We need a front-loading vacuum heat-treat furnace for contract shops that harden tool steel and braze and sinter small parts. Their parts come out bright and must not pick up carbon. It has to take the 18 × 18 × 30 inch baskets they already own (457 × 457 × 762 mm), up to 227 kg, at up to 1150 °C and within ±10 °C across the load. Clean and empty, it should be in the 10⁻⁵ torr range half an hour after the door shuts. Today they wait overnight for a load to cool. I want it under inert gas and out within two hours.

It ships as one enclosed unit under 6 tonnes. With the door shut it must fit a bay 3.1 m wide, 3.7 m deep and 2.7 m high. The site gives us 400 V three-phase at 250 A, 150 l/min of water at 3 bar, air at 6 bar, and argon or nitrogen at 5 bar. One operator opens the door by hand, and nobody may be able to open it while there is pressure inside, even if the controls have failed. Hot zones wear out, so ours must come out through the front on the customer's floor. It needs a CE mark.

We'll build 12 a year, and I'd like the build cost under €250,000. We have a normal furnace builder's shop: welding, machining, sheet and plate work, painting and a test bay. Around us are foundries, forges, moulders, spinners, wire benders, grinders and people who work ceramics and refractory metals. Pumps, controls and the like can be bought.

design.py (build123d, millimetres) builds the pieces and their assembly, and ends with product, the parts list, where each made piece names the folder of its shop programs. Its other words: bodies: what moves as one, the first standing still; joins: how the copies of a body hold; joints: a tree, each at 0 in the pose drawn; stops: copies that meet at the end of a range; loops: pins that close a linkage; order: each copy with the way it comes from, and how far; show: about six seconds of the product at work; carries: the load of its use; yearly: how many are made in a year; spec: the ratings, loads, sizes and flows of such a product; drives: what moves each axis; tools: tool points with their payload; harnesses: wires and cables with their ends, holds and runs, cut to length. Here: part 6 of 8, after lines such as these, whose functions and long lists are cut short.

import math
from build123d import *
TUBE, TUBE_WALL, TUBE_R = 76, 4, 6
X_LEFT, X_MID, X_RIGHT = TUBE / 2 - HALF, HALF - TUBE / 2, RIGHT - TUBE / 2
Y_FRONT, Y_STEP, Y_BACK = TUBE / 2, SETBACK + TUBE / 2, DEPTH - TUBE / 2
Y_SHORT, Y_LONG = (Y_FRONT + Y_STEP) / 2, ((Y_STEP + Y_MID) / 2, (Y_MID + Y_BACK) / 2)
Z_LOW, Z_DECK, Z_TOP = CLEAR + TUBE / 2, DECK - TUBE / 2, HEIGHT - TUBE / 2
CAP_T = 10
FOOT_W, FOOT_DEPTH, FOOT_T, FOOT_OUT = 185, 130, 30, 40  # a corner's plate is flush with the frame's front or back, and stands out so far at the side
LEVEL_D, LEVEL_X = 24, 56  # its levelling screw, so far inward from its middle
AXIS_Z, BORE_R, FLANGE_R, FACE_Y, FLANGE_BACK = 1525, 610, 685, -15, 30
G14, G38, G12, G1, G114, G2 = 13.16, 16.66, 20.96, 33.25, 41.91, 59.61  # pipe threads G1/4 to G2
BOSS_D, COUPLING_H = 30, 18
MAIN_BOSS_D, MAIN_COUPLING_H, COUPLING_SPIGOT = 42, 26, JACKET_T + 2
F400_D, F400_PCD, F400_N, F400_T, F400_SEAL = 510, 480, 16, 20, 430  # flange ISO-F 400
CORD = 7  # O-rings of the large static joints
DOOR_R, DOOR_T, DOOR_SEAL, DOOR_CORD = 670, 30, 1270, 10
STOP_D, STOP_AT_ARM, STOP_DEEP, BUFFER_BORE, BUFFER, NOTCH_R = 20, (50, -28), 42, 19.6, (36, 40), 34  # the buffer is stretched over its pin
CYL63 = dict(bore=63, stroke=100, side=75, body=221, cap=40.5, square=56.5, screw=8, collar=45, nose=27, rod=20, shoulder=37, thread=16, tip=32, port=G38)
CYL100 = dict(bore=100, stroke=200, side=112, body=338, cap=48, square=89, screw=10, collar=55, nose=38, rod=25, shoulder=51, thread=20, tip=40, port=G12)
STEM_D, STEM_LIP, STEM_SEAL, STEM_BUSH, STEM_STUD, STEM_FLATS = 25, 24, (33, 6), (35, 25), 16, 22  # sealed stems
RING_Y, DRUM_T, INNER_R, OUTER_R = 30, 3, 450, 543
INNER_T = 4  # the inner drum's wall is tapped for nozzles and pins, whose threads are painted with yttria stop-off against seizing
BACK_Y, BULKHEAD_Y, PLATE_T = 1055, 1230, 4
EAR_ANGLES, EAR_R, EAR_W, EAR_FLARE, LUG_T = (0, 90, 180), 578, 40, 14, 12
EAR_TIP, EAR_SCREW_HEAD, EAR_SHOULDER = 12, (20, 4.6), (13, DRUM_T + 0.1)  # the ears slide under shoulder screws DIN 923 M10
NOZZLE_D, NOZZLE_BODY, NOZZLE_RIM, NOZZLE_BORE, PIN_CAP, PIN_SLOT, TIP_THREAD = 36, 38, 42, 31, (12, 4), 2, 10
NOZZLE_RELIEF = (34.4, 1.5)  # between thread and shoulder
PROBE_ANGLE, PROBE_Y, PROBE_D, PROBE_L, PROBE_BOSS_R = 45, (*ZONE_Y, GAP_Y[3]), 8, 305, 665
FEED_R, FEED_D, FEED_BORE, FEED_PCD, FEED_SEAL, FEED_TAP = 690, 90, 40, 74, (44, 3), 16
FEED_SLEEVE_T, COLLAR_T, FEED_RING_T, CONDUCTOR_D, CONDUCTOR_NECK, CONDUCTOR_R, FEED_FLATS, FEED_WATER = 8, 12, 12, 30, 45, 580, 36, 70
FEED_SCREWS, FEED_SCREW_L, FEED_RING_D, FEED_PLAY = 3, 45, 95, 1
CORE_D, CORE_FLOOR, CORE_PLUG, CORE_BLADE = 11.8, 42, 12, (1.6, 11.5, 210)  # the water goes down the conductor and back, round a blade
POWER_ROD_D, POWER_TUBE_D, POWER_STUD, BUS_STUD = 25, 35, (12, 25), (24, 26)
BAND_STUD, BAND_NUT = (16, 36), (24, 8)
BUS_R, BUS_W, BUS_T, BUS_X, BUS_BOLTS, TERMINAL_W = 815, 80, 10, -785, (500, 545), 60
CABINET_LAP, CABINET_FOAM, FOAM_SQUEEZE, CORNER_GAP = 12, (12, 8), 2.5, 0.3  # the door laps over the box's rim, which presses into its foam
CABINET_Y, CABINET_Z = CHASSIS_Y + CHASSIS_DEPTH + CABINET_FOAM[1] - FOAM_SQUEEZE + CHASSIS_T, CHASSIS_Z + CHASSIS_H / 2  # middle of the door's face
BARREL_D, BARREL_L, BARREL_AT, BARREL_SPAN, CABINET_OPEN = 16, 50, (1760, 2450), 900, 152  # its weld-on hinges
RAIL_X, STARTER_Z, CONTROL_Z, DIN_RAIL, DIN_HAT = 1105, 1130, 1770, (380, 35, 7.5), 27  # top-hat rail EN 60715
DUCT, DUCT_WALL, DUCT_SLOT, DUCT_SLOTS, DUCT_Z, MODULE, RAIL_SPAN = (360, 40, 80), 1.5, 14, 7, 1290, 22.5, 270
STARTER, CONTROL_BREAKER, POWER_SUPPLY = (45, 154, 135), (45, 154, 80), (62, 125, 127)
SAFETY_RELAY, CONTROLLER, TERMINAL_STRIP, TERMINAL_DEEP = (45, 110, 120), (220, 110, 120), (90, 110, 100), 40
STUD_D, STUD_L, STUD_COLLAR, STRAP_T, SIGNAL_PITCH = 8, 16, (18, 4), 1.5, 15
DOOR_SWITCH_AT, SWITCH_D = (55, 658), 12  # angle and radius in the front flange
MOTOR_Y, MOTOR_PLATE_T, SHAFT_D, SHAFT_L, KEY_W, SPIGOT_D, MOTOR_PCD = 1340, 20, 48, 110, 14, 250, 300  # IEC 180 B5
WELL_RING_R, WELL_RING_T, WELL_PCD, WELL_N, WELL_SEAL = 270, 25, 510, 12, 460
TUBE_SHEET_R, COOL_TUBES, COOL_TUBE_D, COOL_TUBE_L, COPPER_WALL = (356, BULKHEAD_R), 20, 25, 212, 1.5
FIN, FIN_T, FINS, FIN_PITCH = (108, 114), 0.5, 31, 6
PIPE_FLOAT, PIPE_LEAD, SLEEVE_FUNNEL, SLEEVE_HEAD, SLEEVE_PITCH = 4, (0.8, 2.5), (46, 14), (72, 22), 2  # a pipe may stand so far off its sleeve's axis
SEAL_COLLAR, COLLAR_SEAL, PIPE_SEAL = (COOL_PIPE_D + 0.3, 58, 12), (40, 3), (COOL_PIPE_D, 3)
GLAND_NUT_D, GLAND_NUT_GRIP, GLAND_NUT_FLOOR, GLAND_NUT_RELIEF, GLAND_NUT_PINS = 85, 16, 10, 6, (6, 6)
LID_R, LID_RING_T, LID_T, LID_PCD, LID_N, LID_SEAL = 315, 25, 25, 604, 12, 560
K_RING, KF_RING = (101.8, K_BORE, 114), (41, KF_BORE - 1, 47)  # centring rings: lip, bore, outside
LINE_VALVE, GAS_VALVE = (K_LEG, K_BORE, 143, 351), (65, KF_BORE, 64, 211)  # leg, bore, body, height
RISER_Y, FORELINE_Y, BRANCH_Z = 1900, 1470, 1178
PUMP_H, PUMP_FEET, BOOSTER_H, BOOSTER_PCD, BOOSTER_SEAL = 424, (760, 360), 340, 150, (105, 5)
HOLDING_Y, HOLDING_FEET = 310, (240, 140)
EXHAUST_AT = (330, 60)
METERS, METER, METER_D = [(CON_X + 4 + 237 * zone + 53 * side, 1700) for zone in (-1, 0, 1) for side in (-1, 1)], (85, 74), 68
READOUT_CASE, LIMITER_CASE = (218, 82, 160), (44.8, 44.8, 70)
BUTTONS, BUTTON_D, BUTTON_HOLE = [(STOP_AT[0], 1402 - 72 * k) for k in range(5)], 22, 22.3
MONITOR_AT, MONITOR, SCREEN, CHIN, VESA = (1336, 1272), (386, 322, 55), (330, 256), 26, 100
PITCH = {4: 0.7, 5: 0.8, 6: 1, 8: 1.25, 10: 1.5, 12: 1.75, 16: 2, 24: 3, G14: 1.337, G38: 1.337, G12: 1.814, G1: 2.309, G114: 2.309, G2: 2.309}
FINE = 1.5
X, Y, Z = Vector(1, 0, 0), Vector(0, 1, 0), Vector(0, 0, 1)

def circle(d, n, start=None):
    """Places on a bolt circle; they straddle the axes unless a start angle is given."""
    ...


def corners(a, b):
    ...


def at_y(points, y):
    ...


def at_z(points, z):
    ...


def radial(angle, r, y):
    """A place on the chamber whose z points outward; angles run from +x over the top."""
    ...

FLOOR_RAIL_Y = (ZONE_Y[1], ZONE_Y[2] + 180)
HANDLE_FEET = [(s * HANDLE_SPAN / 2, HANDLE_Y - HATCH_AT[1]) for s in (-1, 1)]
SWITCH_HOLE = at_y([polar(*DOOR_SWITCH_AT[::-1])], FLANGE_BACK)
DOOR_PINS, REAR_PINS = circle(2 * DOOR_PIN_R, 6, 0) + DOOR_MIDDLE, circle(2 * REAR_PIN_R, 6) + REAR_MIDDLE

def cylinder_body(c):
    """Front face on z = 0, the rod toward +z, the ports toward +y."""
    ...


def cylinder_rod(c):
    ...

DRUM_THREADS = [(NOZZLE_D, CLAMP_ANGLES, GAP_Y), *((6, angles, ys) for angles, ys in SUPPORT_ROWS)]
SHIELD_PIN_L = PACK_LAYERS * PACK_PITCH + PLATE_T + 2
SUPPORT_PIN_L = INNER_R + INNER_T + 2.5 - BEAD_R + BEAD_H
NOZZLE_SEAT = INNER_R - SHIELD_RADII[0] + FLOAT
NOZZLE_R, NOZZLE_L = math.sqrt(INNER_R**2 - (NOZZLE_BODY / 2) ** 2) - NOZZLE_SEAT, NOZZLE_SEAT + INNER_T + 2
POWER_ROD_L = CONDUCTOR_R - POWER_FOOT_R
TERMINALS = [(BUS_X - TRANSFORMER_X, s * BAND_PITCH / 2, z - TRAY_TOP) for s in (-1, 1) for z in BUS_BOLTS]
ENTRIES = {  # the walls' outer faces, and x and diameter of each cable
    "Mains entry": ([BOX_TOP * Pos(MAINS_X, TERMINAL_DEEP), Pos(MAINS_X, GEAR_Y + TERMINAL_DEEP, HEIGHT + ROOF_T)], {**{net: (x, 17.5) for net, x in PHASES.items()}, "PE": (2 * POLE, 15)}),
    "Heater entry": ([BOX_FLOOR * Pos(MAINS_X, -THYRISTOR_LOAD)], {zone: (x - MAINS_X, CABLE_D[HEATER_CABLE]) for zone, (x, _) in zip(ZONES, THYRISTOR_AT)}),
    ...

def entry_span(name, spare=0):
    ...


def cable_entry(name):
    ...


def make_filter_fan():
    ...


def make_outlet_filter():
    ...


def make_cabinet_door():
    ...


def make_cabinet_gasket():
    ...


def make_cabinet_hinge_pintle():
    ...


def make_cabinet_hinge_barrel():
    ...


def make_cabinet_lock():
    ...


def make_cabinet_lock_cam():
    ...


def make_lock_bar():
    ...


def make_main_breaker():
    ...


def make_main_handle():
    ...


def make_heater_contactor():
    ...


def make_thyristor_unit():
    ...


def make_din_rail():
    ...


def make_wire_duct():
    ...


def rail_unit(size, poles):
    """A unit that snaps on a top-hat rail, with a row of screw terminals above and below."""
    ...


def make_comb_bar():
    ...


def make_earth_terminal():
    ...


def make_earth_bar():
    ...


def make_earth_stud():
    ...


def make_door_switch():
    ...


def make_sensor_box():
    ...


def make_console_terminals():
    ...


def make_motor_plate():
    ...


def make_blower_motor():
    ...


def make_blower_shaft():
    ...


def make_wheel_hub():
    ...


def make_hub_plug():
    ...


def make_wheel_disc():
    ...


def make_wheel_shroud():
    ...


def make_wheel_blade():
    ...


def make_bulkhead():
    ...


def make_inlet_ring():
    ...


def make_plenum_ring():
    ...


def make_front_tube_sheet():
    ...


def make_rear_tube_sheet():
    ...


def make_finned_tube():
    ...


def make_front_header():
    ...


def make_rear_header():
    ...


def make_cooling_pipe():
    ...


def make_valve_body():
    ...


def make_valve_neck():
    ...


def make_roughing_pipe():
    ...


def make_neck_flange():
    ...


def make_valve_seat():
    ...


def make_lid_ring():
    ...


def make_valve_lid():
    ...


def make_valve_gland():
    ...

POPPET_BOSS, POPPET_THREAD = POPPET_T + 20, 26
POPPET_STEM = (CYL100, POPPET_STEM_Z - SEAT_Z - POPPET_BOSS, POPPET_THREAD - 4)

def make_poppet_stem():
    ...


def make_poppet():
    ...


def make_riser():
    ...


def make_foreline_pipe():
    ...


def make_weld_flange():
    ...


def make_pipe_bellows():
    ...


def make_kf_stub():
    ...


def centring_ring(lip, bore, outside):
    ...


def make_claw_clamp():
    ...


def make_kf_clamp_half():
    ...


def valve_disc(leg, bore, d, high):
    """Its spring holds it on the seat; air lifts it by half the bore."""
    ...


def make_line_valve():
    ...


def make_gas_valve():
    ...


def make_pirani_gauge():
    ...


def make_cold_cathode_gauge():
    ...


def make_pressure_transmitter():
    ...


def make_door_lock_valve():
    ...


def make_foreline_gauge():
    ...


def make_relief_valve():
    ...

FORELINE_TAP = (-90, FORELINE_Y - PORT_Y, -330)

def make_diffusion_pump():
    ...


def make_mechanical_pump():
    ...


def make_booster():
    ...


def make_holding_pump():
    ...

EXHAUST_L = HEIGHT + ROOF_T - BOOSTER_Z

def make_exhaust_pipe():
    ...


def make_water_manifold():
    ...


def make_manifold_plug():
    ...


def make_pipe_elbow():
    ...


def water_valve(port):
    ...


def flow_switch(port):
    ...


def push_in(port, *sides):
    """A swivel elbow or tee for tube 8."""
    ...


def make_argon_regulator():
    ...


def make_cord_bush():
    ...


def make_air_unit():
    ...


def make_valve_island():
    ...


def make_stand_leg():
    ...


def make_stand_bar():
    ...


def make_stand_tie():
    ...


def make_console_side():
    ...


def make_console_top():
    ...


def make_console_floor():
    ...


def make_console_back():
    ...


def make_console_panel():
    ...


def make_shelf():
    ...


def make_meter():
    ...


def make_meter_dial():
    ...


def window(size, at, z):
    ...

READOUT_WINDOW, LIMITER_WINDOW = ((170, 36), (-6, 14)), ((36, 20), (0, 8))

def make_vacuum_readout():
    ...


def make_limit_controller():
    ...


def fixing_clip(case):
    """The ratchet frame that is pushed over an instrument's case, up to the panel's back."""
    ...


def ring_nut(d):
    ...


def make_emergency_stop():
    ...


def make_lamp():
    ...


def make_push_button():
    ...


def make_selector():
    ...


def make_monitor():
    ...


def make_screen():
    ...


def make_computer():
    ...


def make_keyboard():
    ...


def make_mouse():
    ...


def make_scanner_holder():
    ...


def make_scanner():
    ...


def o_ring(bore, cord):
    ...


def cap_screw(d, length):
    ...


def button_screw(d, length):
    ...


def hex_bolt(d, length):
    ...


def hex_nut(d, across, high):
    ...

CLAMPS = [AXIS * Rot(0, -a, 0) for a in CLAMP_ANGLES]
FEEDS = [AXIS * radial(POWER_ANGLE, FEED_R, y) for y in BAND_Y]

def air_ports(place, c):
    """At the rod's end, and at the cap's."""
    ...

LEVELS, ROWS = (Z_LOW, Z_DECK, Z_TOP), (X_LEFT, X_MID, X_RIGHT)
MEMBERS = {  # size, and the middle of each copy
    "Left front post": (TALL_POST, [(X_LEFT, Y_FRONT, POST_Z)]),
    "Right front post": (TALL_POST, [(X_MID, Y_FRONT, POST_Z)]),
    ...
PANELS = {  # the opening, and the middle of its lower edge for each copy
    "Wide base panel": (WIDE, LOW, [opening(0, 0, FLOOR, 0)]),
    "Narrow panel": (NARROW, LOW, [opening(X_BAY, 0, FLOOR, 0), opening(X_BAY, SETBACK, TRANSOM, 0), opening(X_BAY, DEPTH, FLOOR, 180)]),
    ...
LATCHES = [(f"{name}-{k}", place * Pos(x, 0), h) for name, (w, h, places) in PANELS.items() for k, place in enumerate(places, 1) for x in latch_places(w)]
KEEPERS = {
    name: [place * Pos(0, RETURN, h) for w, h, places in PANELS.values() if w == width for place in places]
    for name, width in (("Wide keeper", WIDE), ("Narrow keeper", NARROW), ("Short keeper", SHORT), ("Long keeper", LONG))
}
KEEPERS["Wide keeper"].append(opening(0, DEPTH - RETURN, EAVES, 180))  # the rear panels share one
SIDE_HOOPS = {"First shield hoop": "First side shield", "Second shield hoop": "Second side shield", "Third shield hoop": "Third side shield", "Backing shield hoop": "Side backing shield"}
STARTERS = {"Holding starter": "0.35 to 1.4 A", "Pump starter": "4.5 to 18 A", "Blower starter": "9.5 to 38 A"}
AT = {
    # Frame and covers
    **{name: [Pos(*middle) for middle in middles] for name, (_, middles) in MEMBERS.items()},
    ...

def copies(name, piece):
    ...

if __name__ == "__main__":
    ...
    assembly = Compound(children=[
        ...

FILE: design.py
        *copies("Main breaker", make_main_breaker()),  # Main breaker
        *copies("Main handle", make_main_handle()),  # Main handle
        *copies("Cabinet door", make_cabinet_door()),  # Cabinet door
        *copies("Cabinet gasket", make_cabinet_gasket()),  # Cabinet gasket
        *copies("Cabinet hinge pintle", make_cabinet_hinge_pintle()),  # Cabinet hinge pintle
        *copies("Cabinet hinge barrel", make_cabinet_hinge_barrel()),  # Cabinet hinge barrel
        *copies("Cabinet lock", make_cabinet_lock()),  # Cabinet lock
        *copies("Cabinet lock cam", make_cabinet_lock_cam()),  # Cabinet lock cam
        *copies("Lock bar", make_lock_bar()),  # Lock bar
        *copies("Outlet filter", make_outlet_filter()),  # Outlet filter
        *copies("Earth bar", make_earth_bar()),  # Earth bar
        *copies("Heater contactor", make_heater_contactor()),  # Heater contactor
        *copies("Thyristor unit", make_thyristor_unit()),  # Thyristor unit
        *copies("DIN rail", make_din_rail()),  # DIN rail
        *copies("Wire duct", make_wire_duct()),  # Wire duct
        *copies("Gear screw", cap_screw(5, 12)),  # Gear screw
        *copies("Holding starter", rail_unit(STARTER, 3)),  # Holding starter
        *copies("Pump starter", rail_unit(STARTER, 3)),  # Pump starter
        *copies("Blower starter", rail_unit(STARTER, 3)),  # Blower starter
        *copies("Power supply", rail_unit(POWER_SUPPLY, 6)),  # Power supply
        *copies("Control breaker", rail_unit(CONTROL_BREAKER, 3)),  # Control breaker
        *copies("Safety relay", rail_unit(SAFETY_RELAY, 8)),  # Safety relay
        *copies("Controller", rail_unit(CONTROLLER, 32)),  # Controller
        *copies("Terminal strip", rail_unit(TERMINAL_STRIP, 17)),  # Terminal strip
        *copies("Comb bar", make_comb_bar()),  # Comb bar
        *copies("Mains entry", cable_entry("Mains entry")),  # Mains entry
        *copies("Heater entry", cable_entry("Heater entry")),  # Heater entry
        *copies("Motor entry", cable_entry("Motor entry")),  # Motor entry
        *copies("Signal entry", cable_entry("Signal entry")),  # Signal entry
        *copies("Console entry", cable_entry("Console entry")),  # Console entry
        *copies("Filter fan", make_filter_fan()),  # Filter fan
        *copies("Earth terminal", make_earth_terminal()),  # Earth terminal
        *copies("Earth stud", make_earth_stud()),  # Earth stud
        *copies("Earth nut", hex_nut(8, 13, 6.8)),  # Earth nut
        *copies("Door switch", make_door_switch()),  # Door switch
        *copies("Sensor box", make_sensor_box()),  # Sensor box
        *copies("Motor plate", make_motor_plate()),  # Motor plate
        *copies("Blower motor", make_blower_motor()),  # Blower motor
        *copies("Blower shaft", make_blower_shaft()),  # Blower shaft
        *copies("Motor bolt", hex_bolt(16, 35)),  # Motor bolt
        *copies("Wheel hub", make_wheel_hub()),  # Wheel hub
        *copies("Hub plug", make_hub_plug()),  # Hub plug
        *copies("Wheel disc", make_wheel_disc()),  # Wheel disc
        *copies("Wheel shroud", make_wheel_shroud()),  # Wheel shroud
        *copies("Wheel blade", make_wheel_blade()),  # Wheel blade
        *copies("Wheel screw", cap_screw(16, 150)),  # Wheel screw
        *copies("Bulkhead", make_bulkhead()),  # Bulkhead
        *copies("Inlet ring", make_inlet_ring()),  # Inlet ring
        *copies("Plenum ring", make_plenum_ring()),  # Plenum ring
        *copies("Bulkhead screw", cap_screw(8, 16)),  # Bulkhead screw
        *copies("Front header", make_front_header()),  # Front header
        *copies("Front tube sheet", make_front_tube_sheet()),  # Front tube sheet
        *copies("Rear header", make_rear_header()),  # Rear header
        *copies("Rear tube sheet", make_rear_tube_sheet()),  # Rear tube sheet
        *copies("Finned tube", make_finned_tube()),  # Finned tube
        *copies("Cooling pipe", make_cooling_pipe()),  # Cooling pipe
        *copies("Exchanger bolt", hex_bolt(10, 20)),  # Exchanger bolt
        *copies("Valve body", make_valve_body()),  # Valve body
        *copies("Valve neck", make_valve_neck()),  # Valve neck
        *copies("Roughing pipe", make_roughing_pipe()),  # Roughing pipe
        *copies("Neck flange", make_neck_flange()),  # Neck flange
        *copies("Port bolt", hex_bolt(12, 35)),  # Port bolt
        *copies("Port seal", o_ring(F400_SEAL, CORD)),  # Port seal
        *copies("Valve seat", make_valve_seat()),  # Valve seat
        *copies("Poppet", make_poppet()),  # Poppet
        *copies("Lid ring", make_lid_ring()),  # Lid ring
        *copies("Valve lid", make_valve_lid()),  # Valve lid
        *copies("Lid seal", o_ring(LID_SEAL, CORD)),  # Lid seal
        *copies("Lid bolt", hex_bolt(12, 45)),  # Lid bolt
        *copies("Valve gland", make_valve_gland()),  # Valve gland
        *copies("Poppet cylinder", cylinder_body(CYL100)),  # Poppet cylinder
        *copies("Poppet cylinder rod", cylinder_rod(CYL100)),  # Poppet cylinder rod
        *copies("Poppet cylinder screw", cap_screw(10, 25)),  # Poppet cylinder screw
        *copies("Poppet stem", make_poppet_stem()),  # Poppet stem
        *copies("KF stub", make_kf_stub()),  # KF stub
        *copies("KF centring ring", centring_ring(*KF_RING)),  # KF centring ring
        *copies("KF clamp half", make_kf_clamp_half()),  # KF clamp half
        *copies("Pirani gauge", make_pirani_gauge()),  # Pirani gauge
        *copies("Cold cathode gauge", make_cold_cathode_gauge()),  # Cold cathode gauge
        *copies("Pressure transmitter", make_pressure_transmitter()),  # Pressure transmitter
        *copies("Door lock valve", make_door_lock_valve()),  # Door lock valve
        *copies("Foreline gauge", make_foreline_gauge()),  # Foreline gauge
        *copies("Relief valve", make_relief_valve()),  # Relief valve
        *copies("Gas valve", make_gas_valve()),  # Gas valve
        *copies("Gas valve disc", valve_disc(*GAS_VALVE)),  # Gas valve disc
        *copies("Riser", make_riser()),  # Riser
        *copies("Foreline pipe", make_foreline_pipe()),  # Foreline pipe
        *copies("Weld flange", make_weld_flange()),  # Weld flange
        *copies("Pipe bellows", make_pipe_bellows()),  # Pipe bellows
        *copies("Centring ring", centring_ring(*K_RING)),  # Centring ring

        *copies("Claw clamp", make_claw_clamp()),  # Claw clamp
        *copies("Line valve", make_line_valve()),  # Line valve
        *copies("Line valve disc", valve_disc(*LINE_VALVE)),  # Line valve disc
        *copies("Diffusion pump", make_diffusion_pump()),  # Diffusion pump
        *copies("Mechanical pump", make_mechanical_pump()),  # Mechanical pump
        *copies("Booster", make_booster()),  # Booster
        *copies("Booster seal", o_ring(*BOOSTER_SEAL)),  # Booster seal
        *copies("Booster bolt", hex_bolt(10, 30)),  # Booster bolt
        *copies("Holding pump", make_holding_pump()),  # Holding pump
        *copies("Service screw", cap_screw(6, 16)),  # Service screw
        *copies("Exhaust pipe", make_exhaust_pipe()),  # Exhaust pipe
        *copies("Water manifold", make_water_manifold()),  # Water manifold
        *copies("Manifold plug", make_manifold_plug()),  # Manifold plug
        *copies("Water valve", water_valve(G12)),  # Water valve
        *copies("Main valve", water_valve(G1)),  # Main valve
        *copies("Flow switch", flow_switch(G12)),  # Flow switch
        *copies("Main flow switch", flow_switch(G1)),  # Main flow switch
        *copies("Pipe elbow", make_pipe_elbow()),  # Pipe elbow
        *copies("Argon regulator", make_argon_regulator()),  # Argon regulator
        *copies("Air tee", push_in(G38, -1, 1)),  # Air tee
        *copies("Air elbow", push_in(G38, 1)),  # Air elbow
        *copies("Poppet air elbow", push_in(G12, 1)),  # Poppet air elbow
        *copies("Air unit", make_air_unit()),  # Air unit
        *copies("Valve island", make_valve_island()),  # Valve island
        *copies("Stand leg", make_stand_leg()),  # Stand leg
        *copies("Stand bar", make_stand_bar()),  # Stand bar
        *copies("Stand tie", make_stand_tie()),  # Stand tie
        *copies("Stand screw", button_screw(6, 12)),  # Stand screw
        *copies("Console side", make_console_side()),  # Console side
        *copies("Console top", make_console_top()),  # Console top
        *copies("Console floor", make_console_floor()),  # Console floor
        *copies("Console panel", make_console_panel()),  # Console panel
        *copies("Console back", make_console_back()),  # Console back
        *copies("Console screw", button_screw(5, 10)),  # Console screw
        *copies("Shelf", make_shelf()),  # Shelf
        *copies("Keyboard", make_keyboard()),  # Keyboard
        *copies("Mouse", make_mouse()),  # Mouse
        *copies("Meter", make_meter()),  # Meter
        *copies("Meter dial", make_meter_dial()),  # Meter dial
        *copies("Vacuum readout", make_vacuum_readout()),  # Vacuum readout
        *copies("Readout window", window(*READOUT_WINDOW, 8)),  # Readout window
        *copies("Readout clip", fixing_clip(READOUT_CASE)),  # Readout clip
        *copies("Limit controller", make_limit_controller()),  # Limit controller
        *copies("Limit window", window(*LIMITER_WINDOW, 8)),  # Limit window
        *copies("Limit clip", fixing_clip(LIMITER_CASE)),  # Limit clip
        *copies("Meter nut", ring_nut(METER_D)),  # Meter nut
        *copies("Ring nut", ring_nut(BUTTON_D)),  # Ring nut
        *copies("Emergency stop", make_emergency_stop()),  # Emergency stop
        *copies("Power lamp", make_lamp()),  # Power lamp
        *copies("Cycle lamp", make_lamp()),  # Cycle lamp
        *copies("Push button", make_push_button()),  # Push button
        *copies("Selector", make_selector()),  # Selector
        *copies("Monitor", make_monitor()),  # Monitor
        *copies("Screen", make_screen()),  # Screen
        *copies("Monitor screw", cap_screw(4, 10)),  # Monitor screw
        *copies("Computer", make_computer()),  # Computer
        *copies("Console terminals", make_console_terminals()),  # Console terminals
        *copies("Computer screw", cap_screw(5, 12)),  # Computer screw
        *copies("Scanner holder", make_scanner_holder()),  # Scanner holder
        *copies("Scanner", make_scanner()),  # Scanner
        *copies("Cord bush", make_cord_bush()),  # Cord bush
    ])


# ======== The product


def each(name, numbers=None):
    """Names of a piece's copies: all, or those numbered."""
    return [f"{name}-{k}" for k in numbers or range(1, len(AT[name]) + 1)]


def every(*names):
    return [copy for name in names for copy in (each(name) if name in AT else [name])]


def lot(name, size, k):
    """The k-th lot of so many copies, counted from 1."""
    return each(name)[size * (k - 1):size * k]


def place_of(copy):
    name, _, k = copy.rpartition("-")
    return AT[name][int(k) - 1]


def point(place, at=(0, 0, 0)):
    return [round(v, 4) for v in (place * Pos(*at)).position]


def way(place, direction=Z):
    return [round(v, 7) for v in (place * Pos(*direction)).position - place.position]


def member_at(place, at=(0, 0, 0)):
    """The post or rail in which a point lies."""
    p = point(place, at)
    return next(f"{name}-{k}" for name, (size, middles) in MEMBERS.items() for k, middle in enumerate(middles, 1) if all(abs(a - b) < s / 2 for a, b, s in zip(p, middle, size)))


def made(material, finish, *names, **more):
    return {name: {"folder": name.lower().replace(" ", "_"), "material": material, "finish": finish, **more} for name in names}


def bought(sold_as, material, finish, grams, *threads):
    return {"bought": sold_as, "material": material, "finish": finish, "grams": grams, **({"threads": list(threads)} if threads else {})}


def thread(male, d, start, direction, length, pitch=None):
    return {"male": male, "d": d, "pitch": pitch or PITCH[d], "from": list(start), "to": list(Vector(start) + direction * length)}


def tapped(d, starts, direction, depth):
    return [thread(False, d, start, direction, depth) for start in starts]


def air_cylinder(name, c, grams):
    sold_as = f"ISO air cylinder {c['bore']} x {c['stroke']}, with end switches, {round(0.15 * math.pi * c['bore'] ** 2)} N at 6 bar"
    return {
        name: bought(sold_as, "aluminium", "anodised aluminium", grams[0], *tapped(c["screw"], at_z(corners(c["square"], c["square"]), 0), -Z, 16),
                     *tapped(c["port"], map(point, air_ports(Pos(), c)), -Y, 10)),
        f"{name} rod": bought(sold_as, "chromed steel C45", "chrome", grams[1], thread(True, c["thread"], (0, 0, c["shoulder"]), Z, c["tip"], 1.5)),
    }


def joined(how, first, *others):
    """All the others to the one copy."""
    return [[copy, first, how] for copy in every(*others)]


def paired(how, firsts, seconds):
    """Copies in turn; where the first are more, each of the second takes an equal share."""
    firsts, seconds = (each(n) if isinstance(n, str) else n for n in (firsts, seconds))
    return [[copy, seconds[k * len(seconds) // len(firsts)], how] for k, copy in enumerate(firsts)]


def put(names, direction=None, travel=0, place=Pos()):
    step = {"put": every(*([names] if isinstance(names, str) else names))}
    return [{**step, "from": way(place, direction), "travel": travel} if travel else step]


def lead(names, *moves, place=Pos()):
    return [{**put(names)[0], "path": [way(place, move) for move in moves]}]


def fit(names, travel, direction=Z):
    """Each copy comes along an axis of its own; those that come the same way share a step."""
    steps = {}
    for copy in put(names)[0]["put"]:
        steps.setdefault((copy.rpartition("-")[0], *way(place_of(copy), direction)), []).append(copy)
    return [{"put": group, "from": list(key[1:]), "travel": travel} for key, group in steps.items()]


def singly(names, *moves):
    """One copy after the other, each by these moves in its own axes."""
    return [step for copy in put(names)[0]["put"] for step in lead(copy, *moves, place=place_of(copy))]


def tuck(group, rise, reach):
    """Screws that stand round something come in sideways, and then along their axes."""
    middle = sum((place_of(copy).position for copy in group), Vector()) / len(group)
    return [step for copy in group for step in lead(copy, way(place_of(copy), rise * Z), (place_of(copy).position - middle).normalized() * reach)]


def aside(name, *steps):
    return [{"group": name, "steps": sum(steps, [])}]


BLUE, WHITE, STEEL, MOLY = "#33606f paint", "#ece2d8 paint", "stainless", "#aaa49e metal"
BLASTED, TINTED = "#55504a metal", "#c9b59a metal"  # stainless steel, as the heat leaves it
M22_MALE = thread(True, BUTTON_D, (0, 0, 0), -Z, 16, 1.5)
G14_MALE, G12_MALE, G1_MALE, G38_MALE = (thread(True, port, (0, 0, 0), -Z, length) for port, length in ((G14, 12), (G12, 12), (G1, 12), (G38, 8)))
BLOWER = "vacuum-duty IEC flange motor 180M B5, 18.5 kW, 1470 rpm, 400 V, flying leads"
THRUST = "ball thrust bearing 30 x 47 x 11, greased, 43 kN at rest"
PANEL_METER = "moving-iron panel meter 3.5 inch, with ring nut"
READOUT_UNIT, LIMITER_UNIT = "vacuum gauge controller, half rack, 24 V, with fixing clip", "over-temperature limiter 1/16 DIN, type S, 24 V, with fixing clip"
MONITOR_UNIT, SCANNER_UNIT = "touch monitor 17 inch, 24 V 30 W, VESA 100", "hand scanner with panel holder, USB"

PIECES = {
    **made("mild steel S235", BLUE, *MEMBERS, *KEEPERS, "Foot plate", "Post pad", "Post cap", "Fork guide", "Sill", "Deck", "Partition", "Pump tray", "Holding tray", "Transformer tray",
           "Service plate", "Hose bar", "Lock bar", "Tie bridge", "Stand leg", "Stand bar", "Stand tie"),
    **made("steel DC01", BLUE, *PANELS, "Roof", "Pump roof", "Hatch", "Switchgear box", "Cabinet door", "Upper filler", "Lower filler", "Long tray", "Upright tray", "Cable tray",
           "Console side", "Console top", "Console floor", "Console back"),
    **made("steel DC01", WHITE, "Fascia", "Clamp guard", "Console panel", "Shelf"),
    **made("structural steel S355", BLUE, "Hinge plate", "Hinge block", "Upper arm", "Lower arm", "Arm gusset", "Strike", "Cheek", "Cylinder plate"),
    **made("stainless steel 304L", STEEL, "Front flange", "Jacket", "Rear jacket", "Port tube", "Port flange", "Water coupling", "Main coupling", "Probe boss", "Feed boss",
           "Fascia tab", "Saddle", "Saddle sole", "Lifting lug", "Lug pad", "Wall lug", "Motor well", "Well jacket", "Well ring", "Exchanger ring", "Well cover",
           "Door flange", "Door handle", "Sight tube", "Guide rod", "Door gland", "Shield stem", "Stem tip", "Motor plate", "Front header", "Rear header",
           "Front tube sheet", "Rear tube sheet", "Valve body", "Valve neck", "Roughing pipe", "Neck flange", "Valve seat", "Lid ring", "Valve lid", "Valve gland",
           "Riser", "Foreline pipe", "Water manifold", "Jacket baffle", "Door baffle", "Jack boss", "Hearth socket", "Seal collar"),
    **made("stainless steel 304L", BLASTED, "Shell", "Rear head", "Door head", "Slide rail"),
    **made("stainless steel 304L", BLUE, "Door jacket", "Door tie bridge"),
    **made("stainless steel 304L", STEEL, "Pipe sleeve", threads=[thread(True, SLEEVE_HEAD[0], (0, 0, 0), -Z, SLEEVE_HEAD[1], SLEEVE_PITCH)]),
    **made("stainless steel 304L", STEEL, "Poppet", threads=tapped(STEM_STUD, [(0, 0, POPPET_BOSS)], -Z, POPPET_THREAD)),
    **made("stainless steel 304L", STEEL, "Poppet stem", threads=[thread(True, STEM_STUD, (0, 0, POPPET_STEM[1]), Z, POPPET_STEM[2]), thread(False, CYL100["thread"], (0, 0, 0), Z, CYL100["tip"] + 3, FINE)]),
    **made("stainless steel 304", STEEL, "Shield carrier", "Shield rim", "Shield ring", "Door backing shield", "Inner drum", "Outer drum", "Back plate", "Runner",
           "Side backing shield", "Rear backing shield", "Wheel hub", "Hub plug", "Wheel disc", "Wheel shroud", "Wheel blade", "Bulkhead",
           "Drum mouth", "Cover guide", "Backing shield hoop", "Nozzle wire", "Inlet ring", "Plenum ring"),
    **made("stainless steel 304", TINTED, "Front ring"),
    **made("molybdenum", MOLY, "First side shield", "Second side shield", "Third side shield", "Rear shield", "Door shield", "Door face left", "Door face right",
           "Shield spacer", "Heater band", "Bridge", "Middle hearth post", "Side hearth post", "Hearth beam", "Bridge clamp", "Terminal plate", "Bolt wire",
           *list(SIDE_HOOPS)[:-1], "Door spacer hoop", "Rear spacer hoop", "Power slot cover", "Probe slot cover", "Post slot cover"),
    **made("molybdenum", MOLY, "Nozzle", threads=[thread(True, NOZZLE_D, (0, 0, NOZZLE_L), -Z, NOZZLE_L - NOZZLE_SEAT - NOZZLE_RELIEF[1], 1)]),
    **made("molybdenum", MOLY, "Shield pin", threads=[thread(True, 6, (0, 0, -SHIELD_PIN_L), Z, 10)]),
    **made("molybdenum", MOLY, "Support pin", threads=[thread(True, 6, (0, 0, -SUPPORT_PIN_L), Z, 10)]),
    **made("molybdenum", MOLY, "Power rod", threads=[thread(True, POWER_STUD[0], (0, 0, POWER_ROD_L), Z, POWER_STUD[1]), thread(True, BAND_STUD[0], (0, 0, 0), -Z, BAND_STUD[1])]),
    **made("ceramic Al2O3", "white ceramic", "Support sleeve", "Support bead", "Power tube", "Feed sleeve"),
    **made("alloy steel 42CrMo4", "blackened steel", "Hook", "Hinge pin", "Stop pin", "Pivot pin", "Knee pin", "Crank pin"),
    **made("steel C45", "blackened steel", "Link", "Rod eye"),
    **made("copper", "copper", "Cooling pipe"),
    **made("copper ETP", "#a8442c epoxy", "Bus bar", "Third bus bar"),
    **made("copper OFHC", "copper", "Conductor", threads=[thread(False, POWER_STUD[0], (0, 0, CONDUCTOR_R - FEED_R), Z, POWER_STUD[1] + 2), thread(True, 24, (0, 0, BUS_R - FEED_R), Z, 26)]),
    **made("graphite", "#3a3a3c plastic", "Guide bush"),
    **made("bronze CuSn12", "bronze", "Hinge bush"),
    **made("bronze CuSn12", "bronze", "Gland nut", threads=[thread(False, SLEEVE_HEAD[0], (0, 0, -GLAND_NUT_GRIP), Z, GLAND_NUT_GRIP + SEAL_COLLAR[2] - GLAND_NUT_RELIEF, SLEEVE_PITCH)]),
    **made("phenolic laminate", "brown plastic", "Feed ring", "Bus support"),
    **air_cylinder("Clamp cylinder", CYL63, (1630, 670)),
    **air_cylinder("Shield cylinder", CYL63, (1630, 670)),
    **air_cylinder("Poppet cylinder", CYL100, (4050, 1750)),
    "Blower motor": bought(BLOWER, "cast iron", "cast iron", 150000),
    "Blower shaft": bought(BLOWER, "steel C45", "steel", 13600, thread(False, 16, (0, 0, SHAFT_L), -Z, 36)),
    "Motor feedthrough": bought("vacuum power feedthrough M40 x 1.5 with socket, 4 pins, 690 V 50 A", "stainless steel 304", STEEL, 650, thread(True, 40, (0, 0, 0), -Z, 18, 1.5)),
    "Finned tube": bought(f"finned tube {COOL_TUBE_D} x {COPPER_WALL} x {COOL_TUBE_L}, expanded into collared fins {FIN[0]} x {FIN[1]}, pitch {FIN_PITCH}", "copper", "copper", 1910),
    "Diffusion pump": bought("oil diffusion pump 16 inch, ISO-F 400, 10000 l/s, 400 V 9 kW, with thermal cut-out", "stainless steel 304", STEEL, 150000, *tapped(G14, [FORELINE_TAP], X, 14)),
    "Mechanical pump": bought("rotary vane pump 230 m3/h, 400 V 5.5 kW, water cooled", "cast iron", "grey paint", 210000,
                              *tapped(10, at_z(circle(BOOSTER_PCD, 4), PUMP_H), -Z, 20), *tapped(G2, [(*EXHAUST_AT, PUMP_H)], -Z, 25)),
    "Exhaust pipe": bought(f"threaded steel pipe 2 inch x {EXHAUST_L + 20}", "steel", "zinc steel", 9400, thread(True, G2, (0, 0, 0), -Z, 20)),
    "Booster": bought("lobe booster pump 600 m3/h, ISO-K100, 400 V 2.2 kW, water cooled", "cast iron", "grey paint", 125000),
    "Holding pump": bought("rotary vane pump 10 m3/h, 400 V 370 W, with suck-back valve and mist filter", "aluminium and cast iron", "grey paint", 26000),
    **{name: bought("vacuum angle valve ISO-K100 with air cylinder, spring to shut", "stainless steel 304", STEEL, grams) for name, grams in (("Line valve", 4200), ("Line valve disc", 740))},
    **{name: bought("vacuum angle valve KF40 to G1 with air cylinder, spring to shut", "stainless steel 304", STEEL, grams) for name, grams in (("Gas valve", 870), ("Gas valve disc", 230))},
    "Relief valve": bought("vacuum-tight relief valve KF40, 1.1 bar", "stainless steel 304", STEEL, 1200),
    "Pirani gauge": bought("vacuum gauge KF40, Pirani, 24 V", "stainless steel 304", "grey plastic", 220),
    "Cold cathode gauge": bought("vacuum gauge KF40, wide range, cold cathode, 24 V", "stainless steel 304", "grey plastic", 750),
    "Pressure transmitter": bought("pressure transmitter G1/4, 0 to 2.5 bar absolute, 24 V", "stainless steel 304", STEEL, 160, G14_MALE),
    "Door lock valve": bought("diaphragm-piloted air valve 3/2 for tube 8, shut and vented over 10 mbar at its vacuum-tight pilot G1/4", "stainless steel 304", STEEL, 850, G14_MALE),
    "Foreline gauge": bought("vacuum gauge G1/4, Pirani, 24 V", "stainless steel 304", "grey plastic", 130, G14_MALE),
    "Viewport": bought("quartz sight glass on a KF40 flange", "stainless steel 304 and glass", STEEL, 120),
    "KF stub": bought("KF40 half nipple, tube 44.5, 30 long", "stainless steel 304", STEEL, 90),
    "Weld flange": bought("ISO-K100 half nipple, tube 108, 100 long", "stainless steel 304", STEEL, 1400),
    "Pipe bellows": bought("vacuum compensator ISO-K100 with tie rods and weld end, 100 long", "stainless steel 304", STEEL, 1300),
    "KF centring ring": bought("KF40 seal, FKM on a stainless carrier", "stainless steel 304", STEEL, 15),
    "Centring ring": bought("ISO-K100 seal, FKM on a stainless carrier", "stainless steel 304", STEEL, 70),
    "KF clamp half": bought("two-part KF40 clamp", "aluminium", "aluminium", 55),
    "Claw clamp": bought("double claw clamp M8 for ISO-K100", "steel", "zinc steel", 85),
    "Transformer": bought("heater transformer 40 kVA, 400 V to 32 V 1250 A, water cooled", "electrical steel and copper", "dark grey paint", 170000, *tapped(12, TERMINALS, X, 30)),
    "Main breaker": bought("moulded-case breaker 3-pole 250 A 36 kA, set to 220 A, with shrouded twin lugs and shaft", "BMC", "dark grey plastic", 2400),
    "Main handle": bought("lockable rotary door handle for a breaker, with door interlock, IP65", "PA6", "red plastic", 220, M22_MALE),
    "Heater contactor": bought("contactor 3-pole 275 A with shrouded twin lugs and mirror contact, electronic coil 24 V DC with control input", "BMC", "grey plastic", 3000),
    "Thyristor unit": bought("thyristor power controller 400 V 125 A with fuse, earth terminal and meter outputs", "aluminium", "grey paint", 6500),
    "DIN rail": bought(f"top-hat rail 35 x 7.5 x {DIN_RAIL[0]}", "steel", "zinc steel", 140),
    "Wire duct": bought(f"slotted wiring duct {DUCT[1]} x {DUCT[2]} x {DUCT[0]}", "PVC", "grey plastic", 90),
    **{name: bought(f"motor starter 400 V {amps} with breaker, mirror contact and earth terminal, coil 24 V DC", "PA6 and copper", "grey plastic", 900) for name, amps in STARTERS.items()},
    "Control breaker": bought("circuit breaker 3-pole 400 V 2 A 50 kA", "PA6 and copper", "grey plastic", 400),
    "Comb bar": bought("insulated three-phase comb bar 400 V 80 A for six starters, with feed clamp", "PA6 and copper", "grey plastic", 380),
    "Power supply": bought("power supply 3 x 400 V to 24 V 15 A, 22 A for 4 s, for a top-hat rail", "aluminium with boards", "aluminium", 1000),
    "Safety relay": bought("safety relay 24 V for stop button and door switch, two pairs of contacts 6 A, with feedback loop", "PA6 with boards", "yellow plastic", 350),
    "Controller": bought("programmable controller 24 V: 32 inputs, 24 outputs, 6 thermocouples, 8 analogue channels, Ethernet", "PC V0 with boards", "dark grey plastic", 1100),
    "Terminal strip": bought("strip of 17 three-level terminals 2.5 mm2 with four fuses 4 A", "PA6 and copper", "grey plastic", 450),
    "Console terminals": bought("terminal module, 24 screw terminals to a header 5.08", "PA6 and copper", "green plastic", 420),
    **{name: bought(f"snap-in cable entry plate IP54 for {len(bores)} cables of {min(d for _, d in bores.values())} or more", "TPE", "grey rubber", round(0.45 * math.dist(*zip(entry_span(name)))))
       for name, (_, bores) in ENTRIES.items()},
    "Filter fan": bought("snap-in filter fan 24 V 12 W, 110 m3/h", "ABS", "grey plastic", 520),
    "Outlet filter": bought("snap-in outlet grille with filter mat IP54, cut-out 125", "ABS", "grey plastic", 140),
    "Cabinet gasket": bought(f"self-adhesive foam gasket {CABINET_FOAM[0]} x {CABINET_FOAM[1]}, closed cell", "EPDM foam", "black rubber", 55),
    **{name: bought(f"weld-on hinge {BARREL_D} x {2 * BARREL_L} with riveted pin", "mild steel S235", BLUE, grams) for name, grams in (("Cabinet hinge pintle", 120), ("Cabinet hinge barrel", 52))},
    **{name: bought("snap-in quarter-turn lock IP65 for a square key, with cam", "zinc", "black paint", grams) for name, grams in (("Cabinet lock", 58), ("Cabinet lock cam", 48))},
    "Earth bar": bought("earth bar, copper 20 x 5, with 9 screw clamps to 50 mm2, on a carrier", "copper and PA6", "copper", 1100),
    "Earth terminal": bought("weld-on earth terminal with two clamps for 95 mm2", "mild steel S235", "zinc steel", 400),
    "Earth stud": bought("weld stud M8 x 16 with contact collar", "mild steel S235", "steel", 14, thread(True, STUD_D, (0, 0, STUD_COLLAR[1]), Z, STUD_L)),
    "Door switch": bought("inductive safety switch M12 x 1, flush, 24 V, with lock nut", "stainless steel 304", STEEL, 45, thread(True, SWITCH_D, (0, 0, 0), -Z, 44, 1)),
    "Sensor box": bought("sensor box, 10 sockets M8 to screw terminals", "PBT", "black plastic", 260),
    "Argon regulator": bought("gas pressure regulator G1 with gauge, 10 bar in, set to 1 bar", "brass", "brass", 2300, G1_MALE),
    "Air unit": bought("filter and regulator G1/2 with dump valve and pressure switch 24 V, on a wall plate", "aluminium", "grey paint", 1600),
    "Valve island": bought("valve island, 8 solenoid valves 5/2 with exhaust throttles, for tube 8, 24 V DC", "aluminium", "anodised aluminium", 2600),
    "Water valve": bought("ball valve G1/2 with strainer 0.5 mm and hose tail", "brass", "brass", 290, G12_MALE),
    "Flow switch": bought("water flow switch G1/2 with hose tail, 24 V", "brass", "brass", 350, G12_MALE),
    "Hose elbow": bought("hose elbow G1/2 x 13", "brass", "nickel", 90, G12_MALE),
    "Main valve": bought("ball valve G1 with strainer 0.5 mm and hose tail", "brass", "brass", 950, G1_MALE),
    "Main flow switch": bought("water flow switch G1 with hose tail, 24 V", "brass", "brass", 980, G1_MALE),
    "Main elbow": bought("hose elbow G1 x 25", "brass", "nickel", 300, G1_MALE),
    "Feed elbow": bought("hose elbow G1/4 x 13", "brass", "nickel", 70, G14_MALE),
    "Feed baffle": bought(f"blade baffle on a sealed screw plug G1/4, {CORE_BLADE[2]} long", "brass", "brass", 43, G14_MALE),
    "Pipe elbow": bought("compression elbow for tube 28, with hose tail 25", "brass", "brass", 400),
    "Manifold plug": bought("screw plug G1 with seal", "stainless steel 304", STEEL, 120, thread(True, G1, (0, 0, 0), -Z, 14)),
    "Air tee": bought("swivel tee G3/8 for tube 8", "brass and PBT", "black plastic", 35, G38_MALE),
    "Air elbow": bought("swivel elbow G3/8 for tube 8", "brass and PBT", "black plastic", 30, G38_MALE),
    "Poppet air elbow": bought("swivel elbow G1/2 for tube 8", "brass and PBT", "black plastic", 45, thread(True, G12, (0, 0, 0), -Z, 8)),
    "Grommet": bought("open grommet 22 x 18, for sheet 3", "rubber EPDM", "black rubber", 2),
    "Cord bush": bought("slit strain-relief bush 22 for a cord of 5, for sheet 2.5", "rubber EPDM", "black rubber", 4),
    "Bleed cock": bought("bleed cock G1/2", "brass", "nickel", 160, G12_MALE),
    "Hose bulkhead": bought("bulkhead hose union 13", "PA6", "black plastic", 30, M22_MALE),
    "Thermocouple": bought(f"thermocouple type S, alumina sheath {PROBE_D} x {PROBE_L}, G1/2 vacuum gland, 1600 C", "alumina and stainless steel", STEEL, 380, thread(True, G12, (0, 0, 0), -Z, 14)),
    "Load jack": bought("vacuum feedthrough for a type K thermocouple, with side-entry ceramic socket, in a compression gland G1", "alumina and stainless steel", "white ceramic", 330, thread(True, G1, (0, 0, 0), -Z, 14)),
    "Survey jack": bought("vacuum feedthrough for a type K thermocouple, with long sheathed side-entry socket, in a compression gland G1", "alumina and stainless steel", STEEL, 380, thread(True, G1, (0, 0, 0), -Z, 14)),
    "Thrust seat": bought(THRUST, "bearing steel 100Cr6", "ground steel", 42.7),
    "Thrust washer": bought(THRUST, "bearing steel 100Cr6", "ground steel", 26.2),
    "Door buffer": bought(f"buffer sleeve {BUFFER_BORE} x {BUFFER[0]} x {BUFFER[1]}, 90 Shore A", "polyurethane rubber", "black rubber", 35),
    "Stem bush": bought("plain bush 25 x 35 x 25", "bronze CuSn12", "bronze", 100),
    "Stem seal": bought("rod seal 25 x 33 x 6, double lip", "rubber FKM", "black rubber", 4),
    "Heater bolt": bought("molybdenum hexagon bolt M8 x 20, head drilled for wire", "molybdenum", MOLY, 18, thread(True, 8, (0, 0, 0), -Z, 20)),
    "Heater nut": bought("molybdenum thin hexagon nut M16", "molybdenum", MOLY, 26, thread(False, BAND_STUD[0], (0, 0, 0), Z, BAND_NUT[1])),
    "Latch": bought("flush lever latch 33 x 77 with key lock, clamp-in", "zinc", "black paint", 110),
    "Peg": bought("weld pin 12 x 8", "mild steel S235", BLUE, 7),
    "Hatch handle": bought("bow handle 96, M5", "stainless steel 304", STEEL, 105, *tapped(5, [(x, 0, 0) for x, _ in HANDLE_FEET], Z, 12)),
    "Meter": bought(PANEL_METER, "ABS", "black plastic", 140, thread(True, METER_D, (0, 0, 0), -Z, 16, 1.5)),
    "Meter nut": bought(PANEL_METER, "ABS", "black plastic", 6, thread(False, METER_D, (0, 0, 0), Z, 6, 1.5)),
    "Ring nut": bought("ring nut M22 x 1.5 for panel devices", "PA6", "grey plastic", 3, thread(False, BUTTON_D, (0, 0, 0), Z, 6, 1.5)),
    "Readout clip": bought(READOUT_UNIT, "PA6", "grey plastic", 50),
    "Limit clip": bought(LIMITER_UNIT, "PA6", "grey plastic", 15),
    "Meter dial": bought(PANEL_METER, "acrylic", "#e4dcd2 plastic", 25),
    "Vacuum readout": bought(READOUT_UNIT, "aluminium with boards", "#4a4038 paint", 1600),
    "Readout window": bought(READOUT_UNIT, "acrylic", "#b01830 plastic", 8),
    "Limit controller": bought(LIMITER_UNIT, "PC V0 with boards", "black plastic", 76),
    "Limit window": bought(LIMITER_UNIT, "acrylic", "#b01830 plastic", 1),
    "Emergency stop": bought("one-piece emergency stop 22 mm, twist release, 2 NC", "PA6", "red plastic", 45, M22_MALE),
    "Power lamp": bought("signal lamp 22 mm, LED, 24 V AC/DC, green, screw terminals", "PC", "#a8d8b8 plastic", 20, M22_MALE),
    "Cycle lamp": bought("signal lamp 22 mm, LED, 24 V AC/DC, white, screw terminals", "PC", "#c8c0b8 plastic", 20, M22_MALE),
    "Push button": bought("one-piece push button 22 mm, 1 NO + 1 NC", "PA6", "black plastic", 25, M22_MALE),
    "Selector": bought("one-piece selector switch 22 mm, 2 positions, 1 NO + 1 NC", "PA6", "#555048 plastic", 28, M22_MALE),
    "Monitor": bought(MONITOR_UNIT, "ABS with boards", "#26262a plastic", 4200, *tapped(4, at_z(corners(VESA, VESA), 0), Z, 10)),
    "Screen": bought(MONITOR_UNIT, "glass", "#b8c6dc plastic", 600),
    "Computer": bought("industrial computer 24 V 90 W", "steel with boards", "black paint", 5500),
    "Keyboard": bought("cordless keyboard", "ABS", "black plastic", 650),
    "Mouse": bought("cordless mouse", "ABS", "black plastic", 95),
    "Scanner holder": bought(SCANNER_UNIT, "ABS", "#3c5a34 plastic", 40, M22_MALE),
    "Scanner": bought(SCANNER_UNIT, "ABS", "black plastic", 160),
    **{name: {"bought": f"ORING {bore}x{cord}", "material": "rubber FKM"} for name, bore, cord in (
        ("Door seal", DOOR_SEAL, DOOR_CORD), ("Port seal", F400_SEAL, CORD), ("Lid seal", LID_SEAL, CORD), ("Well seal", WELL_SEAL, CORD), ("Feed seal", *FEED_SEAL), ("Booster seal", *BOOSTER_SEAL),
        ("Collar seal", *COLLAR_SEAL), ("Pipe seal", *PIPE_SEAL))},
    "Roof screw": {"bought": "ISO7380 M6x12"},
    "Fascia screw": {"bought": "ISO7380 M6x12", "finish": STEEL},
    "Stand screw": {"bought": "ISO7380 M6x12"},
    "Console screw": {"bought": "ISO7380 M5x10", "finish": STEEL},
    "Handle screw": {"bought": "ISO7380 M5x10"},
    "Saddle bolt": {"bought": "ISO4017 M16x110"},
    "Well bolt": {"bought": "ISO4017 M12x40", "material": "stainless steel 304"},
    "Lid bolt": {"bought": "ISO4017 M12x45"},
    "Port bolt": {"bought": "ISO4017 M12x35"},
    "Bus bolt": {"bought": "ISO4017 M12x35"},
    "Pad screw": {"bought": "ISO4017 M12x20"},
    "Motor bolt": {"bought": "ISO4017 M16x35", "material": "stainless steel 304"},
    "Ring screw": bought("shoulder screw DIN 923 M10, shoulder 13 x 3", "stainless steel 304", TINTED, 22, thread(True, 10, (0, 0, -EAR_SHOULDER[1]), -Z, LUG_T + 1.5)),
    "Exchanger bolt": {"bought": "ISO4017 M10x20", "material": "stainless steel 304"},
    "Foot bolt": {"bought": "ISO4017 M10x25"},
    "Booster bolt": {"bought": "ISO4017 M10x30"},
    "Cylinder screw": {"bought": "ISO4762 M8x25"},
    "Poppet cylinder screw": {"bought": "ISO4762 M10x25"},
    "Feed screw": bought(f"stainless hexagon bolt M8 x {FEED_SCREW_L} with captive conical spring washer", "stainless steel 304", STEEL, 26, thread(True, 8, (0, 0, 2 - FEED_SCREW_L), Z, 25)),
    "Bus support screw": {"bought": "ISO4762 M6x45"},
    "Gear screw": {"bought": "ISO4762 M5x12"},
    "Computer screw": {"bought": "ISO4762 M5x12"},
    "Service screw": {"bought": "ISO4762 M6x16"},
    "Bulkhead screw": {"bought": "ISO4762 M8x16", "material": "stainless steel 304"},
    "Wheel screw": {"bought": "ISO4762 M16x150", "material": "stainless steel 304"},
    "Monitor screw": {"bought": "ISO4762 M4x10"},
    "Hinge set screw": {"bought": "ISO4026 M12x35"},
    "Levelling screw": {"bought": f"ISO4026 M{LEVEL_D}x{FOOT_T}"},
    "Saddle nut": {"bought": "ISO4032 M16"},
    "Earth nut": {"bought": "ISO4032 M8"},
    "Stem nut": {"bought": "ISO4035 M16", "material": "stainless steel 304"},
    "Bus nut": {"bought": "ISO4035 M24"},
    "Pad shim": {"bought": "ISO7089 M12"},
    "Bus bolt washer": bought("conical spring washer DIN 6796, 13 x 29 x 3", "spring steel", "blackened steel", 12),
    "Bus nut washer": bought("disc spring washer DIN 2093 A 50, 25.4 x 50 x 3", "spring steel", "blackened steel", 34),
}
PIECES["Inner drum"]["threads"] = [
    thread(False, d, point(radial(a, INNER_R - 0.5, y)), Vector(way(radial(a, 0, 0))), INNER_T + 0.5, 1)
    for d, angles, ys in DRUM_THREADS for a in angles for y in ys
]
PIECES["Water coupling"]["threads"] = [thread(False, G12, (0, 0, COUPLING_H), -Z, 16)]
PIECES["Main coupling"]["threads"] = [thread(False, G1, (0, 0, MAIN_COUPLING_H), -Z, 16)]
PIECES["Probe boss"]["threads"] = [thread(False, G12, (0, 0, 0), -Z, 17)]
PIECES["Front flange"]["threads"] = [thread(False, SWITCH_D, SWITCH_HOLE[0], -Y, FLANGE_BACK - FACE_Y, 1)]
PIECES["Gas valve"]["threads"] = [thread(False, G1, (GAS_VALVE[0], 0, GAS_VALVE[0]), -X, 16)]
PIECES["Shield carrier"]["threads"] = tapped(6, at_y(DOOR_PINS, 0), -Y, PLATE_T)
PIECES["Back plate"]["threads"] = tapped(6, at_y(REAR_PINS, 0), Y, PLATE_T)

RAILS = list(MEMBERS)[5:]
K_SIDES = [("Booster-1", "Weld flange-1"), ("Weld flange-2", "Line valve-1"), ("Line valve-1", "Pipe bellows-1"), ("Pipe bellows-2", "Line valve-2"), ("Diffusion pump-1", "Line valve-2")]
KF_UNITS = ["Pirani gauge-1", "Gas valve-1", "Gas valve-2", "Relief valve-1", "Cold cathode gauge-1", "Viewport-1"]
DEVICES = ["Emergency stop", "Power lamp", "Cycle lamp", "Push button", "Selector-1"]
SIX, EIGHT = range(1, len(FEEDS) + 1), range(1, len(CLAMPS) + 1)
IN_BOX_WALLS = ["Filter fan", "Mains entry-1", "Heater entry", "Motor entry", "Signal entry"]

JOINS = [
    # Frame: MAG fillet welds
    *([copy, member_at(place_of(copy), [s * (v / 2 + 5) * (v > TUBE) for v in MEMBERS[name][0]]), "weld"] for name in RAILS for copy in each(name) for s in (-1, 1)),
    *([copy, member_at(place_of(copy), (0, 0, 2 * CAP_T)), "weld"] for copy in every("Post cap", *KEEPERS)),
    *([copy, member_at(place_of(copy), (0, 0, 2 * FOOT_T)), "weld"] for copy in every("Foot plate", "Post pad")),
    *([copy, member_at(place_of(copy), (0, 5, -5)), "weld"] for copy in every("Peg", "Sill")),
    *([copy, member_at(Pos(0, y, Z_LOW)), "weld"] for copy in each("Fork guide") for y in (Y_FRONT, *FLOOR_RAIL_Y, Y_BACK)),
    *(["Transformer tray-1", member_at(Pos(0, y, Z_LOW)), "weld"] for y in (Y_FRONT, *FLOOR_RAIL_Y)),
    *([copy, member_at(Pos(x, y, z)), "weld"] for x in (X_MID, X_RIGHT) for copy, y, z in (
        ("Pump tray-1", RISER_Y, Z_LOW), ("Holding tray-1", HOLDING_Y, Z_LOW), ("Deck-1", Y_SHORT, Z_DECK), ("Partition-1", Y_STEP, AXIS_Z),
        *((sheet, Y_BACK, AXIS_Z) for sheet in every("Switchgear box", "Upper filler", "Lower filler")))),
    *(["Service plate-1", member_at(Pos(0, Y_BACK, z)), "weld"] for z in LEVELS[:2]),
    ["Main coupling-3", "Service plate-1", "weld"],
    *(["Long tray-1", member_at(Pos(0, y, Z_LOW)), "weld"] for y in FLOOR_RAIL_Y),

    *joined("weld", "Long tray-2", "Lintel", "Wide roof rail-1", "Upright tray-2"),
    *joined("weld", "Cable tray-1", "Saddle rail"),
    ["Cable tray-2", "Pump roof-1", "weld"],
    *([copy, member_at(Pos(0, y, z)), "weld"] for name, y in (("Upright tray", Y_BACK), ("Hose bar", Y_FRONT)) for copy in each(name) for z in LEVELS[1:]),
    *([copy, member_at(place_of(copy), (0, 0, -5)), "weld"] for copy in each("Tie bridge")),
    *([copy, member_at(place_of(copy), (0, 0, -100)), "weld"] for copy in each("Stand leg")),
    *joined("weld", "Stand bar-1", "Stand leg-1", "Stand tie"),
    *joined("weld", "Stand bar-2", "Stand leg-2", "Stand leg-3", "Stand tie"),
    *([f"Latch-{k}", cover, "clamp"] for k, (cover, _, _) in enumerate(LATCHES, 1)),
    *joined("weld", "Fascia-1", "Clamp guard"),
    # Chamber, door, hot zone and valve: TIG, vacuum seams from the inside
    *joined("weld", "Front flange-1", "Shell", "Jacket", "Cheek", "Hinge plate", "Lifting lug-1", "Fascia tab"),
    *joined("weld", "Shell-1", "Rear head", "Port tube", "Probe boss", "Jack boss", "Feed boss", "Slide rail", "Wall lug", "Hearth socket", "Jacket baffle"),
    *joined("weld", "Jacket-1", "Rear jacket", "Port tube", "Probe boss", "Jack boss", "Feed boss", "Saddle", "Lifting lug-1", "Lug pad", *lot("Main coupling", 2, 1)),
    ["Lifting lug-2", "Lug pad-1", "weld"],
    *joined("weld", "Motor well-1", "Rear head", "Rear jacket", "Well ring", "Exchanger ring"),
    *joined("weld", "Well jacket-1", "Rear jacket", "Well ring-2", *lot("Water coupling", 2, 1)),
    *joined("weld", "Rear head-1", "Pipe sleeve"),
    *joined("weld", "Rear jacket-1", "Pipe sleeve"),
    *joined("weld", "Port tube-1", "Port flange"),
    *paired("weld", "Saddle sole", "Saddle"),
    *paired("weld", "Hinge block", "Hinge plate"),
    *paired("weld", "Cheek", "Cylinder plate"),
    *joined("weld", "Door flange-1", "Door head", "Door jacket", "Strike", "Upper arm", "Lower arm", "Arm gusset"),
    *paired("weld", "Arm gusset", every("Upper arm", "Lower arm")),
    ["Stem tip-1", "Shield stem-1", "weld"],
    *joined("weld", "Door head-1", "Door gland", "Sight tube", "Guide rod", "Door baffle"),
    *joined("weld", "Door jacket-1", "Door gland", "Sight tube", "Door handle", "Door tie bridge", *each("Water coupling")[2:]),
    *joined("weld", "Sight tube-1", "KF stub-6"),
    *joined("weld", "Shield rim-1", "Shield carrier", "Shield ring"),
    *joined("weld", "Inner drum-1", "Front ring", "Back plate"),
    *joined("weld", "Outer drum-1", "Front ring", "Runner", "Drum mouth", "Cover guide"),
    *joined("weld", "Back plate-1", "Nozzle wire"),
    ["Inlet ring-1", "Bulkhead-1", "weld"],
    *joined("weld", "Wheel disc-1", "Wheel hub", "Wheel blade"),
    *joined("weld", "Wheel shroud-1", "Wheel blade"),
    *joined("weld", "Wheel hub-1", "Hub plug"),
    *joined("weld", "Valve body-1", "Valve seat", "Lid ring", "Valve neck", "Roughing pipe"),
    *joined("weld", "Valve neck-1", "Neck flange"),
    *joined("weld", "Valve lid-1", "Valve gland", *each("KF stub")[:5]),
    *joined("weld", "Riser-1", "Weld flange", "Foreline pipe"),
    *paired("weld", "Pipe bellows", ["Roughing pipe-1", "Foreline pipe-1"]),
    # Exchanger: the tubes' ends are silver soldered from the water's side, and the headers are welded on
    *(join for sheet in ("Front tube sheet-1", "Rear tube sheet-1") for join in joined("solder", sheet, "Finned tube")),
    *joined("solder", "Rear header-1", "Cooling pipe"),
    *paired("weld", every("Front header", "Rear header"), every("Front tube sheet", "Rear tube sheet")),
    *paired("crimp", "Pipe elbow", "Cooling pipe"),  # the elbow's nut swages its ring onto the pipe
    # Pins and bushes, and the O-rings that are stretched onto what opens
    ["Door seal-1", "Door flange-1", "press"],
    ["Port seal-3", "Poppet-1", "press"],
    *paired("press", "Stop pin", "Hinge block"),
    *paired("press", "Door buffer", "Stop pin"),
    *paired("press", "Stem bush", ["Door gland-1", "Valve gland-1"]),
    *paired("press", "Pivot pin", "Cheek"),
    *paired("press", "Crank pin", "Hook"),
    *paired("press", "Knee pin", "Rod eye"),
    *([wire, bolt, "linked"] for bolt, wire, _ in paired("linked", "Heater bolt", "Bolt wire")),
    # The shields' hoops lie loose between sleeves and nozzles, and so do the hearth and the sheet round its posts: all are free to grow
    *([hoop, f"{outer}-1", "rests"] for name, outer in zip(SIDE_HOOPS, [*list(SIDE_HOOPS.values())[1:], "Inner drum"]) for hoop in each(name)),
    ["Post slot cover-1", "Outer drum-1", "rests"],
    *paired("rests", every("Middle hearth post", "Side hearth post"), "Hearth socket"),
    *([beam, post, "rests"] for post, beam, _ in paired("rests", every("Middle hearth post", "Side hearth post"), "Hearth beam")),
    # Flange clamps
    *(join for k, sides in enumerate(K_SIDES, 1) for side in sides for join in joined("clamp", side, *lot("Claw clamp", 4, k))),
    *(join for k, unit in enumerate(KF_UNITS, 1) for side in (unit, f"KF stub-{k}") for join in joined("clamp", side, *lot("KF clamp half", 2, k))),
    # Console: stitch welds
    *(join for side in each("Console side") for join in joined("weld", side, "Console top", "Console floor", "Console back")),
    *joined("rests", "Shelf-1", "Keyboard", "Mouse"),
    *paired("press", "Meter dial", "Meter"),
    *paired("snap", "Scanner", "Scanner holder"),
    *paired("snap", every("Grommet", "Cord bush"), ["Fascia-1", "Console floor-1"]),
    # Switchgear
    *joined("weld", "Switchgear box-1", "Earth terminal", "Lock bar"),
    *paired("weld", "Earth stud", ["Saddle-2", "Saddle rail-2", "Cabinet door-1", "Switchgear box-1"]),
    *joined("weld", member_at(Pos(X_RIGHT, Y_BACK, CABINET_Z)), "Cabinet hinge pintle"),
    *joined("weld", "Cabinet door-1", "Cabinet hinge barrel"),
    *joined("snap", "Cabinet door-1", "Cabinet lock", "Outlet filter"),
